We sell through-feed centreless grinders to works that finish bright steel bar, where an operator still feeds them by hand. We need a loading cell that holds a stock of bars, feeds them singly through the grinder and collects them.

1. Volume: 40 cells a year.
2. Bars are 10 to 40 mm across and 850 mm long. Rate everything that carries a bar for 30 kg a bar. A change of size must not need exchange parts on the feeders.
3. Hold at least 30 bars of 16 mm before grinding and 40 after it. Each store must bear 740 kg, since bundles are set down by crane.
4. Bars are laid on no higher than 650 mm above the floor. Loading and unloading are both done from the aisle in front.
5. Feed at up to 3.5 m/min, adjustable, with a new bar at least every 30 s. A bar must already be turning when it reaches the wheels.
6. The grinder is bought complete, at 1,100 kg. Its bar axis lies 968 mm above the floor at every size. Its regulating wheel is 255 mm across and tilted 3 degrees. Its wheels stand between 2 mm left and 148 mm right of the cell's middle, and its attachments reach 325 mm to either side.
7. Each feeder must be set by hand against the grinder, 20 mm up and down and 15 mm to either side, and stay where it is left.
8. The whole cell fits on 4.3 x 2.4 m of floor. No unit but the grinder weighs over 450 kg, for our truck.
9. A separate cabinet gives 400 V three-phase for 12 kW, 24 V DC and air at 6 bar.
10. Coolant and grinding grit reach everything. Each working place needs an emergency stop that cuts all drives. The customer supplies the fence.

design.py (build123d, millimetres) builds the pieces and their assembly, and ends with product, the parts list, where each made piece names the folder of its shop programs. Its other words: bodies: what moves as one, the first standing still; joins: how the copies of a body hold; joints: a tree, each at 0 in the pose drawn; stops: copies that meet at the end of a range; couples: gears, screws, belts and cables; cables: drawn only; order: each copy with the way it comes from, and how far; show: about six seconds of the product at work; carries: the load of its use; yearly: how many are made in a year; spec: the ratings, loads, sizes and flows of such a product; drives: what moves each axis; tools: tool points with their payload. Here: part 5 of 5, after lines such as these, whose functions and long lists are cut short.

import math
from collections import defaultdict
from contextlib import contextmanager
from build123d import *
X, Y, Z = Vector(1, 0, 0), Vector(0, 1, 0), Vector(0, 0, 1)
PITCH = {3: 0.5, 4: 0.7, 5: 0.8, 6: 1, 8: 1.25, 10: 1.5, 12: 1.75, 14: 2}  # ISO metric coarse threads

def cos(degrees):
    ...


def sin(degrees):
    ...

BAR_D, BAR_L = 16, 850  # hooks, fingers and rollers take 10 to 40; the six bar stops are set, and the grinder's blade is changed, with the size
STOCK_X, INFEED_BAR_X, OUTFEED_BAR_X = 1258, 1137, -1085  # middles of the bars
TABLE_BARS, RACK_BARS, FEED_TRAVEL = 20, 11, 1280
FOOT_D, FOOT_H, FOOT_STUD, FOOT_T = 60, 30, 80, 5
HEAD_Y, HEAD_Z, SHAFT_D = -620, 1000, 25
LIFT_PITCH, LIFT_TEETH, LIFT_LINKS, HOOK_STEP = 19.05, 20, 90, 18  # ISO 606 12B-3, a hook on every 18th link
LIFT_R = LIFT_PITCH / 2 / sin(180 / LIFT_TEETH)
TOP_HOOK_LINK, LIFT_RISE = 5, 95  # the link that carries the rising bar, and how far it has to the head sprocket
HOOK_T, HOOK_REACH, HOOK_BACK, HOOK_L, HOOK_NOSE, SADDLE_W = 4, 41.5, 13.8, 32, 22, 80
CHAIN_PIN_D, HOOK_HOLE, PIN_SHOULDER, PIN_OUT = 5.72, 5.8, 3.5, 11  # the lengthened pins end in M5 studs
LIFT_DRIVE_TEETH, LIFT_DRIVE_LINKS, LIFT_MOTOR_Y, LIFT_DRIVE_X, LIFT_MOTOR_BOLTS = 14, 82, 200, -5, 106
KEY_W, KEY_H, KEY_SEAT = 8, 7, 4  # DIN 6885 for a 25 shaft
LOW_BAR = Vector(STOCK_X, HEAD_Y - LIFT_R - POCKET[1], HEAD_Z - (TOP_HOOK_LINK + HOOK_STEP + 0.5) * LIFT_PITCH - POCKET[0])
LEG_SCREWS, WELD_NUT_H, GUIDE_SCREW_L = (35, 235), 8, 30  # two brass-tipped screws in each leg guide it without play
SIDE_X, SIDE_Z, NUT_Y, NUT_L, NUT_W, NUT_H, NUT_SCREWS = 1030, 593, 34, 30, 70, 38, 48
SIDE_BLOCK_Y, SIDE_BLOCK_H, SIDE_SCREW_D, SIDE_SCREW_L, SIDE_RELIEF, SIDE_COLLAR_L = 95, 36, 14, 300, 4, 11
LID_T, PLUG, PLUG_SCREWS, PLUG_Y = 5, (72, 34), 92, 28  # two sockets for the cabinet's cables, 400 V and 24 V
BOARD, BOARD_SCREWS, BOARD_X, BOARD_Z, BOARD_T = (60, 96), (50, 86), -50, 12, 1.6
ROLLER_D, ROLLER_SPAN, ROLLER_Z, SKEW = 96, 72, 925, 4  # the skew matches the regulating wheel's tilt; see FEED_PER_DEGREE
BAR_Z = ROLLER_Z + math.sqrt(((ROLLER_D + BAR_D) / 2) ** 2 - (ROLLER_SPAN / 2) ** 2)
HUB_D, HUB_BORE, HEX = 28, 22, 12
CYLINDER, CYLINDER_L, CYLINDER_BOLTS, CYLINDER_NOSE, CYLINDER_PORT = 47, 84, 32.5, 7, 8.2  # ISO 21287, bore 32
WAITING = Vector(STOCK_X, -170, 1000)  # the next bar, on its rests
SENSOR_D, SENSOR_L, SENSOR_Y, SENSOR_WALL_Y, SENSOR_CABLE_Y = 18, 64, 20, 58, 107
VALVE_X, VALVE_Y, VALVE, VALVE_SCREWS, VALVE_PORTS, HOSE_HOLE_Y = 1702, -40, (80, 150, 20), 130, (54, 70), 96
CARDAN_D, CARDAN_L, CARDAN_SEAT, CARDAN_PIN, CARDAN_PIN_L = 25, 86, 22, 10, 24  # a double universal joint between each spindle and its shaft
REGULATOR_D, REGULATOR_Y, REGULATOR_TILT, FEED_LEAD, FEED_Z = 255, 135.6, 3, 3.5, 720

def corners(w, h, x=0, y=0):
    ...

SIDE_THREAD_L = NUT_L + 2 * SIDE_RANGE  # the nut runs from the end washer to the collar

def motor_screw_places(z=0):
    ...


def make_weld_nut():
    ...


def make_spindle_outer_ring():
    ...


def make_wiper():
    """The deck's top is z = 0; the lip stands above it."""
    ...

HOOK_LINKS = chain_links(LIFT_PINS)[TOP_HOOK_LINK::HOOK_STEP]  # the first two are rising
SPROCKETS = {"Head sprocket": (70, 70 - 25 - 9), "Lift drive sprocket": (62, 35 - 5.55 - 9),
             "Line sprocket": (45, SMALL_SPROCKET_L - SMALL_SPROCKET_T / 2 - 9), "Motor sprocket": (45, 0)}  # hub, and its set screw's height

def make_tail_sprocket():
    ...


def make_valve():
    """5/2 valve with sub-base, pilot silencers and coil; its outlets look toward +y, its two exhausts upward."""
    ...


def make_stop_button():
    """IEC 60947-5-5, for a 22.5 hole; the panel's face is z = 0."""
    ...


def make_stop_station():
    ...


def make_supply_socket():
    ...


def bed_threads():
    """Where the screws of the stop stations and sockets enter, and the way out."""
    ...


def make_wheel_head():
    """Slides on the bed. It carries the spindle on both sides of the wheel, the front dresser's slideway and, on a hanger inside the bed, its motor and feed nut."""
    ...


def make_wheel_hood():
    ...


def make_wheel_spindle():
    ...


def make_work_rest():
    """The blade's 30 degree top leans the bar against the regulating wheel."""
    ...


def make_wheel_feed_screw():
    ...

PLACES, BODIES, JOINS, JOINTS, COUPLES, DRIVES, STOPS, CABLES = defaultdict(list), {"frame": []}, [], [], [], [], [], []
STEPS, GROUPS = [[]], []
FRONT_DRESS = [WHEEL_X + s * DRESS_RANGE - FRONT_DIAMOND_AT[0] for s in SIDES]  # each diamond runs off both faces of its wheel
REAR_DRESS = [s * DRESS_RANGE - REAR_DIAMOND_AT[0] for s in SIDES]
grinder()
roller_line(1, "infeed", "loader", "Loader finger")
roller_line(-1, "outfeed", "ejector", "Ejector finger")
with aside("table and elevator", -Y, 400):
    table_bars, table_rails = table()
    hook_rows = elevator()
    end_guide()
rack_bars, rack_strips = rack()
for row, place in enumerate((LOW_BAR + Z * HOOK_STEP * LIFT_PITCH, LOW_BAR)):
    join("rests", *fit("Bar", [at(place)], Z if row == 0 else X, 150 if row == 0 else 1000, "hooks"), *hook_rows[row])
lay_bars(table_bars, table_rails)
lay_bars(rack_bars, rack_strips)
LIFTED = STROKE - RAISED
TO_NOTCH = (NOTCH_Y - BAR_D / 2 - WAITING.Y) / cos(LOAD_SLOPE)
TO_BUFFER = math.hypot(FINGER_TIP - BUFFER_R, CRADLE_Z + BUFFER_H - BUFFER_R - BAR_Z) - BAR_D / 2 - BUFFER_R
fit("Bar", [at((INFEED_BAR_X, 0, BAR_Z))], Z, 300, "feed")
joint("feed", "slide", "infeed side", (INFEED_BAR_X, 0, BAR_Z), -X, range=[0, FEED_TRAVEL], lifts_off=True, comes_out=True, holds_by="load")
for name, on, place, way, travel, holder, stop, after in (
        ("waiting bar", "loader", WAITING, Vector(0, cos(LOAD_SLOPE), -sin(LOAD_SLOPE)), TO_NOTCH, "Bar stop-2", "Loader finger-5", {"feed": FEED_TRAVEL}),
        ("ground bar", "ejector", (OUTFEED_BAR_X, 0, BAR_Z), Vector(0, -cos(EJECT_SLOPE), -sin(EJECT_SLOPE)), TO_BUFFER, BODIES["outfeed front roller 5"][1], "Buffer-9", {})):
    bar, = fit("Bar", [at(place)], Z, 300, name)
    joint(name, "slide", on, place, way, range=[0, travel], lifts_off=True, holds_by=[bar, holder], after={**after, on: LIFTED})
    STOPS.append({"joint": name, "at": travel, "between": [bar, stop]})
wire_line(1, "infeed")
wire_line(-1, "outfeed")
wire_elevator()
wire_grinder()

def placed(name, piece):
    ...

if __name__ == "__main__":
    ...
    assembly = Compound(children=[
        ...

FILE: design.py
        *placed("Spindle outer ring", make_spindle_outer_ring()),  # Spindle outer ring
        *placed("Stop button", make_stop_button()),  # Stop button
        *placed("Stop station", make_stop_station()),  # Stop station
        *placed("Supply socket", make_supply_socket()),  # Supply socket
        *placed("Tail sprocket", make_tail_sprocket()),  # Tail sprocket
        *placed("Valve", make_valve()),  # Valve
        *placed("Weld nut", make_weld_nut()),  # Weld nut
        *placed("Wheel feed screw", make_wheel_feed_screw()),  # Wheel feed screw
        *placed("Wheel head", make_wheel_head()),  # Wheel head
        *placed("Wheel hood", make_wheel_hood()),  # Wheel hood
        *placed("Wheel spindle", make_wheel_spindle()),  # Wheel spindle
        *placed("Wiper", make_wiper()),  # Wiper
        *placed("Work rest", make_work_rest()),  # Work rest
    ])

FRAME_PAINT, WHITE, BLACK, YELLOW, BLUE = "#e0def0 paint", "#f6f6f6 paint", "#19191b paint", "#ffc814 paint", "#1f5bb0 paint"
STANDARDS = {"Cap screw": "ISO4762", "Button screw": "ISO7380", "Countersunk screw": "ISO10642", "Set screw": "ISO4026", "Bolt": "ISO4017", "Nut": "ISO4032", "Lock nut": "ISO7040", "Washer": "ISO7089"}
GRINDER = "centreless grinder, wheel 400 x 150, with 400 V 7.5 kW spindle motor, regulating servo motor, two dresser motors and two lead screw slides"
LIFT_CHAIN = "roller chain 12B-3, triplex, 90 pitches, slatted, with five attachment links with threaded extended pins"
LINE_MOTOR = "helical gear motor 400 V 0.75 kW, 5:1, 280 rpm, 22 N m, flange mounted, with thermal protector and plug"
LIFT_MOTOR = "worm gear brake motor 400 V 0.55 kW, 100:1, 14 rpm, 190 N m, with slip clutch and thermal protector"
JACK = "worm gear screw jack 10 kN, 24:1, lead screw Tr20 x 4, 60 stroke, with end stops"
AIR_CYLINDER = "compact air cylinder 32 x 40, inside thread M8, magnetic piston"
UNIT = "two-bolt flange ball bearing, sealed, self-aligning, bore 25, with concentric clamp collar"
BEACON = "warning beacon, LED, 24 V DC 3 W, red"
ROLLER_BEARING = "sealed ball bearing 6805-2RS, 25 x 37 x 7"
SPINDLE_BEARING = "sealed ball bearing 6905-2RS, 25 x 42 x 9"
JUNCTION = "junction box 200 x 120 x 75, IP65, with terminal rail"


def made(material, finish, *names):
    return {name: {"folder": name.lower().replace(" ", "_").replace("-", "_"), "material": material, "finish": finish} for name in names}


def bought(name, material, finish, grams, *threads, **more):
    return {"bought": name, "material": material, "finish": finish, "grams": grams, "threads": list(threads), **more}


def thread(d, start, end, male=False, pitch=None):
    return {"male": male, "d": d, "pitch": pitch or PITCH[d], "from": start, "to": end}


def threads(d, points, z, depth):
    return [thread(d, (x, y, z), (x, y, z - depth)) for x, y in points]


def set_screw_thread(piece):
    hub, z = SPROCKETS[piece]
    return thread(6, (hub / 2, 0, z), (SHAFT_D / 2 + KEY_H - KEY_SEAT, 0, z))


def stud_threads(links):
    return [thread(5, *[(link * Pos(x, 0, s * (SADDLE_W / 2 + z))).position for z in (PIN_SHOULDER, PIN_OUT)], True) for link in links for x, s in corners(LIFT_PITCH, 2)]


G_STUD = thread(9.728, (0, 0, 0), (0, 0, -6), True, 0.907)  # G1/8
FOOT_THREAD = thread(12, (0, 0, FOOT_H), (0, 0, FOOT_H + FOOT_STUD), True)
SENSOR_THREAD = thread(SENSOR_D, (0, 0, 8), (0, 0, SENSOR_L - 6), True, 1)
PIECES = {
    **made("mild steel S235", FRAME_PAINT, "Foot bracket", "Rack post", "Rack cap", "Rack beam", "Rack side", "Rack mullion", "Table post", "Table cap", "Table beam",
           "Table side", "Table mullion", "Sill", "Sill sleeve", "Base tube", "Crown tube", "Column", "Leg", "Stand tie", "Jack bridge", "Pedestal", "Jack seat",
           "Slide pad", "Dovetail", "Side block", "Stop plate"),
    **made("mild steel S235", WHITE, "Table rail", "Guide rail", "Left plate", "Middle plate", "Right plate", "Take-up lug", "Ramp", "Beam floor", "Outfeed floor", "Push bar",
           "Front wall", "Rear wall", "Inner end", "Outer end", "Post", "Post rail", "Post cap", "Beacon cap", "Bar rest", "Bar stop", "Deck", "Loader finger", "Ejector finger"),
    **made("mild steel S235", BLACK, "Rack rail"),
    **made("steel DC01", "#2c2e32 paint", "Chain cover"),
    **made("stainless steel 304", "stainless steel", "Station shim"),
    **made("mild steel S235", "blackened steel", "Cross rod", "Cross bar", "Trough", "Yoke", "Sensor mount"),
    **made("structural steel S355", "blackened steel", "Hook"),
    **made("mild steel S235", "zinc steel", "Jack link", "Tie bar", "Drive spacer", "Motor spacer", "Motor plate", "Rod spacer"),
    **made("steel C45", "bright steel", "Head shaft", "Tail axle", "Line shaft", "Spindle", "Side screw", "Roller hub"),
    **made("steel C45", "chrome", "Guide rod"),
    **made("cast iron", "#b9b9bc paint", "Gib"),
    **made("phosphor bronze", "bronze", "Side nut"),
    **made("aluminium 6061-T6", "#1c1c1e paint", "Cheek"),
    **made("aluminium 6061-T6", "aluminium", "Spindle block", "Guide block"),
    **made("steel DC01", "#d2d2d4 paint", "Back sheet"),
    **made("steel DC01", YELLOW, "Guard"),
    **made("mild steel S235", YELLOW, "Drive plate"),
    **made("acetal (POM)", "#f7f7f7 plastic", "Rack strip"),
    **made("acetal (POM)", "black plastic", "Chain guide", "End guide"),
    **made("rubber NBR", "black rubber", "Stop pad"),
    **made("TPU", "#f2a934 plastic", "Roller tread", "Drive bush"),
    **made("FR4", "#1d6b35 plastic", "Field board"),
    **{name: {"bought": f"{STANDARDS[name.rpartition(' ')[0]]} {name.rpartition(' ')[2]}"} for name in PLACES if name.rpartition(" ")[0] in STANDARDS},
    **{name: bought(f"parallel key DIN6885 A 8 x 7 x {name[-2:]}, steel C45", "steel C45", "steel", int(name[-2:]) * 0.42) for name in PLACES if name.startswith("Key")},
    "Inner ring": bought(ROLLER_BEARING, "bearing steel 100Cr6", "bright steel", 8),
    "Outer ring": bought(ROLLER_BEARING, "bearing steel 100Cr6", "bright steel", 14),
    "Spindle inner ring": bought(SPINDLE_BEARING, "bearing steel 100Cr6", "bright steel", 15),
    "Spindle outer ring": bought(SPINDLE_BEARING, "bearing steel 100Cr6", "bright steel", 27),
    "Dowel": {"bought": "ISO2338 8x16"},
    "Cross pin": {"bought": "ISO2338 4x30"},
    "Link pin": {"bought": "ISO2338 4x22"},
    "Cardan pin": {"bought": "ISO2338 4x24"},
    "Cheek pin": {"bought": "ISO2338 8x80"},
    "Guide screw": bought("set screw M10 x 30 with a brass tip", "steel", "blackened steel", 14, thread(10, (0, 0, 0), (0, 0, 2 - GUIDE_SCREW_L), True)),
    "Sill shim": bought("pack of slotted alignment shims 50 x 50, slot 13, 5 mm in all", "stainless steel", "stainless steel", 80),
    "Wiper": bought("rod wiper 20 x 35 x 7/10, press-in", "rubber NBR", "black rubber", 8),
    "Cardan": bought("double universal joint DIN808, 25 x 86, bore 12 and hexagon 12, greased, with boots", "steel", "blackened steel", 230,
                     thread(6, (0, CARDAN_D / 2, CARDAN_PIN), (0, HEX / 2, CARDAN_PIN))),
    "Weld nut": bought("hexagon weld nut DIN929 M10", "steel", FRAME_PAINT, 10, *threads(10, [(0, 0)], WELD_NUT_H, WELD_NUT_H)),
    "Earth lug": bought("bare ring terminal 4 mm2, M5", "copper, tinned", "tin", 1.5),
    "Buffer": bought("push-on rubber cap for 15 x 10 bar, 3 mm wall", "rubber NBR", "black rubber", 6),
    **{name: bought(f"push-in rubber grommet with a sealing skin, for a {name[-2:]} mm hole", "rubber NBR", "black rubber", int(name[-2:]) / 12) for name in PLACES if name.startswith("Cable bush")},
    "Thick washer M6": bought("thick washer M6, 18 x 3", "steel", "blackened steel", 5),
    "Thick washer M10": bought("hardened thick washer DIN6340 M10, 26 x 4", "steel", "zinc steel", 14),
    "Guide bush": bought("flanged sintered bush 20 x 26 x 20, flange 32 x 3", "sintered bronze", "bronze", 34),
    "Distance ring": bought("distance ring 25 x 28 x 14", "steel", "steel", 13),
    "Inner sleeve": bought("distance ring 25 x 28 x 12", "steel", "steel", 11),
    "Outer sleeve": bought("distance ring 38 x 42 x 12", "steel", "steel", 23),
    "Axle collar": bought("clamp collar 25 x 45 x 12, slit, with screw", "steel", "blackened steel", 100),
    "Screw collar": bought("clamp collar 14 x 30 x 11, slit, with screw", "steel", "blackened steel", 45),
    "Handwheel": bought("handwheel 125 with handle, bore 14, cross-drilled", "aluminium", "black paint", 420),
    "Foot": bought("levelling foot, fixed base M12 x 80, base 60, 500 kg", "steel", "zinc steel", 260, FOOT_THREAD),
    "Anchor foot": bought("bolt-down levelling foot M12 x 80, base 60 with a lug for an M10 floor anchor, 500 kg", "steel", "zinc steel", 290, FOOT_THREAD),
    "Bearing unit": bought(UNIT, "cast iron", "#e4e4e6 paint", 535),
    "Bearing unit ring": bought(UNIT, "bearing steel 100Cr6", "bright steel", 86),
    "Lift chain": bought(LIFT_CHAIN, "steel", "blackened steel", 8300, *stud_threads(HOOK_LINKS[2:])),
    "Rising hook links": bought(LIFT_CHAIN, "steel", "blackened steel", 140, *stud_threads(HOOK_LINKS[:2])),
    "Lift drive chain": bought("roller chain 12B-1, simplex, 82 pitches", "steel", "blackened steel", 2000),
    "Line chain": bought("roller chain 08B-1, simplex, 44 pitches", "steel", "steel", 390),
    "Head sprocket": bought("sprocket 12B-3, 20 teeth, bore 25, keyway 8", "steel C45", "blackened steel", 4300, set_screw_thread("Head sprocket")),
    "Tail sprocket": bought("idler sprocket 12B-3, 20 teeth, bronze bush 25", "steel C45", "blackened steel", 4300),
    "Lift drive sprocket": bought("sprocket 12B-1, 14 teeth, bore 25, keyway 8", "steel C45", "blackened steel", 850, set_screw_thread("Lift drive sprocket")),
    "Line sprocket": bought("sprocket 08B-1, 15 teeth, bore 25, keyway 8", "steel C45", "steel", 300, set_screw_thread("Line sprocket")),
    "Motor sprocket": bought("double sprocket for two single chains 08B-1, 15 teeth, bore 25, keyway 8", "steel C45", "steel", 360, set_screw_thread("Motor sprocket")),
    "Line gearmotor": bought(LINE_MOTOR, "aluminium", "#9aa3ad paint", 16000, *threads(8, motor_screw_places(), 0, 16)),
    "Line output shaft": bought(LINE_MOTOR, "steel C45", "bright steel", 400),
    "Lift gearmotor": bought(LIFT_MOTOR, "aluminium", "#2c2e32 paint", 19500, *threads(10, corners(LIFT_MOTOR_BOLTS, LIFT_MOTOR_BOLTS), 0, 14)),
    "Lift output shaft": bought(LIFT_MOTOR, "steel C45", "bright steel", 500),
    "Jack housing": bought(JACK, "aluminium", WHITE, 3200),
    "Jack worm": bought(JACK, "steel", "bright steel", 700),
    "Jack spindle": bought(JACK, "steel", "bright steel", 1250),
    "Cylinder": bought(AIR_CYLINDER, "aluminium", "aluminium", 320, *threads(6, corners(CYLINDER_BOLTS, CYLINDER_BOLTS), 0, 14),
                       *[thread(9.728, (0, CYLINDER / 2, -z), (0, CYLINDER / 2 - 7.5, -z), pitch=0.907) for z in (CYLINDER_PORT, CYLINDER_L - CYLINDER_PORT)]),
    "Piston rod": bought(AIR_CYLINDER, "stainless steel", "stainless steel", 65, *threads(8, [(0, 0)], CYLINDER_NOSE, 14)),
    "Cylinder switch": bought("reed switch for a cylinder's slot, with clamp screw and lead, 24 V DC, 2 wires", "PA6", "black plastic", 1),
    "Banjo tee": bought("banjo tee G1/8 for 6 mm hose", "brass", "nickel", 20, G_STUD),
    "Flow control": bought("exhaust flow control G1/8 with silencer", "brass", "brass", 15, G_STUD),
    "Hose plug": bought("blanking plug for 6 mm push-in fittings", "acetal (POM)", "black plastic", 1),
    "Filter regulator": bought("air filter regulator G1/4 with gauge and hand dump valve, 0.5 to 8 bar", "aluminium", "#c9c9c9 paint", 480),
    "Valve": bought("pneumatic solenoid valve 5/2 on a sub-base, G1/8, 24 V DC 3 W", "aluminium", "#4a4a4c paint", 800,
                    *[thread(9.728, (x, y, VALVE[2]), (x, y, VALVE[2] - 7.5), pitch=0.907) for x, y in corners(*VALVE_PORTS)[::2]]),
    "Sensor": bought("inductive sensor M18 x 1, 24 V DC, PNP, 20 mm range, with lock nut", "brass", "#e0b42c plastic", 70, SENSOR_THREAD),
    "Index sensor": bought("inductive sensor M18 x 1, 24 V DC, PNP, 8 mm range, with lock nut", "brass", "#e0b42c plastic", 70, SENSOR_THREAD),
    "Beacon base": bought(BEACON, "ABS", "#e9e9ee plastic", 140, thread(SENSOR_D, (0, 0, 0), (0, 0, -12), True, 1)),
    "Beacon lens": bought(BEACON, "PC", "#c8101c plastic", 60),
    "Stop button": bought("emergency stop button 22 mm, 40 mm head, twist release, 2 NC, 24 V", "PA6", "red plastic", 60, thread(22, (0, 0, 0), (0, 0, -14), True, 1)),
    "Panel nut": bought("panel nut M22 x 1", "brass", "nickel", 8, thread(22, (0, 0, 0), (0, 0, 5), pitch=1)),
    "Stop station": bought("emergency stop station, 40 mm head, twist release, 2 NC, 24 V", "PC", "red plastic", 150),
    "Junction box": bought(JUNCTION, "aluminium", "#d9d9d9 paint", 900, *threads(3, corners(*BOARD_SCREWS, BOARD_X), BOARD_Z, 9)),
    "Junction lid": bought(JUNCTION, "aluminium", "#d9d9d9 paint", 330, *threads(5, corners(PLUG_SCREWS, 2 * PLUG_Y), LID_T, LID_T)),
    "Supply socket": bought("panel socket, 6 poles and earth, 400 V 16 A, IP65, key A", "aluminium", "#8d9194 paint", 200),
    "Lift socket": bought("panel socket, 6 poles and earth, 400 V 16 A, IP65, key B", "aluminium", "#8d9194 paint", 200),
    "Grinder socket": bought("panel socket, 16 poles and earth, 400 V 25 A, IP65, key D", "aluminium", "#8d9194 paint", 220),
    "Signal socket": bought("panel socket, 24 poles, 24 V 10 A, IP65, key C", "aluminium", "#8d9194 paint", 200),
    "Bar": bought("bright steel bar 16 x 850, the work", "steel", "bright steel", 1340, prop=True),
    **{name: bought(GRINDER, material, finish, 1000 * kg) for name, (material, finish, kg) in {
        "Grinder plinth": ("cast iron", BLUE, 110), "Grinder bed": ("cast iron", WHITE, 420), "Grinder tank": ("steel", WHITE, 27), "Wheel head": ("cast iron", WHITE, 150),
        "Wheel hood": ("steel", WHITE, 30), "Grinding wheel": ("ceramic", "#8d8f93 paint", 32), "Wheel spindle": ("steel", "bright steel", 48), "Main motor": ("cast iron", "#9aa3ad paint", 62),
        "Main rotor": ("steel", "steel", 4), "Main belt": ("rubber", "black rubber", 0.3), "Belt guard": ("steel", "#1c74d0 paint", 4.5), "Work rest": ("steel", "steel", 18),
        "Front carriage": ("cast iron", WHITE, 14), "Front dresser motor": ("aluminium", "#c4c4c4 paint", 3), "Regulator head": ("cast iron", WHITE, 150), "Regulating wheel": ("ceramic", "#5b4a42 paint", 22),
        "Regulator motor": ("aluminium", WHITE, 5), "Rear carriage": ("cast iron", WHITE, 6), "Rear dresser motor": ("aluminium", "#c4c4c4 paint", 3), "Feed screw": ("steel", "bright steel", 2),
        "Feed nut": ("bronze", "bronze", 0.4), "Lamp": ("steel", "#242424 paint", 1.2), "Bellows": ("rubber", "black rubber", 0.4),
        "Wheel feed screw": ("steel", "bright steel", 3.2), "Front diamond": ("steel", "bright steel", 0.15), "Rear diamond": ("steel", "bright steel", 0.25),
        "Hood knob": ("PA6", "black plastic", 0.01), "Grinder screw": ("steel", "blackened steel", 0.007)}.items()},
}
PIECES["Grinder bed"]["threads"] = [thread(5, point, point - out * 10) for point, out in bed_threads()]
PIECES["Side screw"]["threads"] = [thread(SIDE_SCREW_D, (0, 0, 0), (0, 0, SIDE_THREAD_L - SIDE_RELIEF), True), thread(6, (0, 0, 0), (0, 0, 14))]
PIECES["Side nut"]["threads"] = threads(SIDE_SCREW_D, [(0, 0)], NUT_L / 2, NUT_L)

CONTACT = math.degrees(math.asin(ROLLER_SPAN / (ROLLER_D + BAR_D)))  # the rollers touch the bar 40 degrees off the axis that they are skewed about
FEED_PER_DEGREE = math.pi * ROLLER_D * sin(SKEW) * cos(CONTACT) / 360  # 16.1 mm a turn; the regulating wheel feeds 15.8 at the same surface speed
LIFT_TURN, TOP_BAR = math.degrees(LIFT_RISE / LIFT_R), LOW_BAR + Z * HOOK_STEP * LIFT_PITCH
SET_DOWN = 8


def running(feed):
    """All wheels as they stand when the bar has gone that far."""
    turn = feed / FEED_PER_DEGREE
    return {"feed": feed, "infeed": turn, "outfeed": turn, "regulating wheel": turn * ROLLER_D / REGULATOR_D, "grinding spindle": turn}


product = {
    "name": "Centreless grinder loading cell",
    "yearly": 40,
    "pieces": PIECES,
    "bodies": BODIES,
    "joins": JOINS,
    "joints": JOINTS,
    "stops": STOPS,
    "couples": COUPLES,
    "drives": DRIVES,
    "tools": [{"on": "Hook-1", "at": TOP_BAR, "payload_kg": 30},
              {"on": "Head sprocket-1", "at": (STOCK_X, LOW_BAR.Y, HEAD_Z), "payload_kg": 60},  # two bars, which hang on it by hooks and chains
              {"on": "Loader finger-5", "at": WAITING, "payload_kg": 30},
              {"on": "Ejector finger-3", "at": (OUTFEED_BAR_X, 0, BAR_Z), "payload_kg": 30}],
    "cables": CABLES,
    "order": STEPS[0],  # set screws, and the screws in turning or lifting pieces, go in with thread-locker
    "show": [
        {"move": {**running(0.25 * FEED_TRAVEL), "ejector": LIFTED}, "seconds": 0.8, "steady": True},
        {"move": {**running(0.6 * FEED_TRAVEL), "ground bar": TO_BUFFER, "elevator": LIFT_TURN / 2}, "seconds": 1.1, "steady": True},
        {"move": {**running(FEED_TRAVEL), "ejector": SET_DOWN, "elevator": LIFT_TURN}, "seconds": 1.3, "steady": True},
        {"move": {"loader": LIFTED, "front dresser": FRONT_DRESS[1] / 3, "rear dresser": REAR_DRESS[1] / 3}, "seconds": 0.8},
        {"move": {"waiting bar": TO_NOTCH, "front dresser": 2 * FRONT_DRESS[1] / 3, "rear dresser": 2 * REAR_DRESS[1] / 3}, "seconds": 1},
        {"move": {"loader": SET_DOWN, "front dresser": FRONT_DRESS[1], "rear dresser": REAR_DRESS[1]}, "seconds": 1},
    ],
    "carries": [{"on": table_rails, "newtons": 7400}, {"on": rack_strips, "newtons": 7400}],
    "spec": {"grams": 2_300_000, "volts": 400, "watts": 12_000},  # 3 kW for the feeders, the rest for the grinder
}
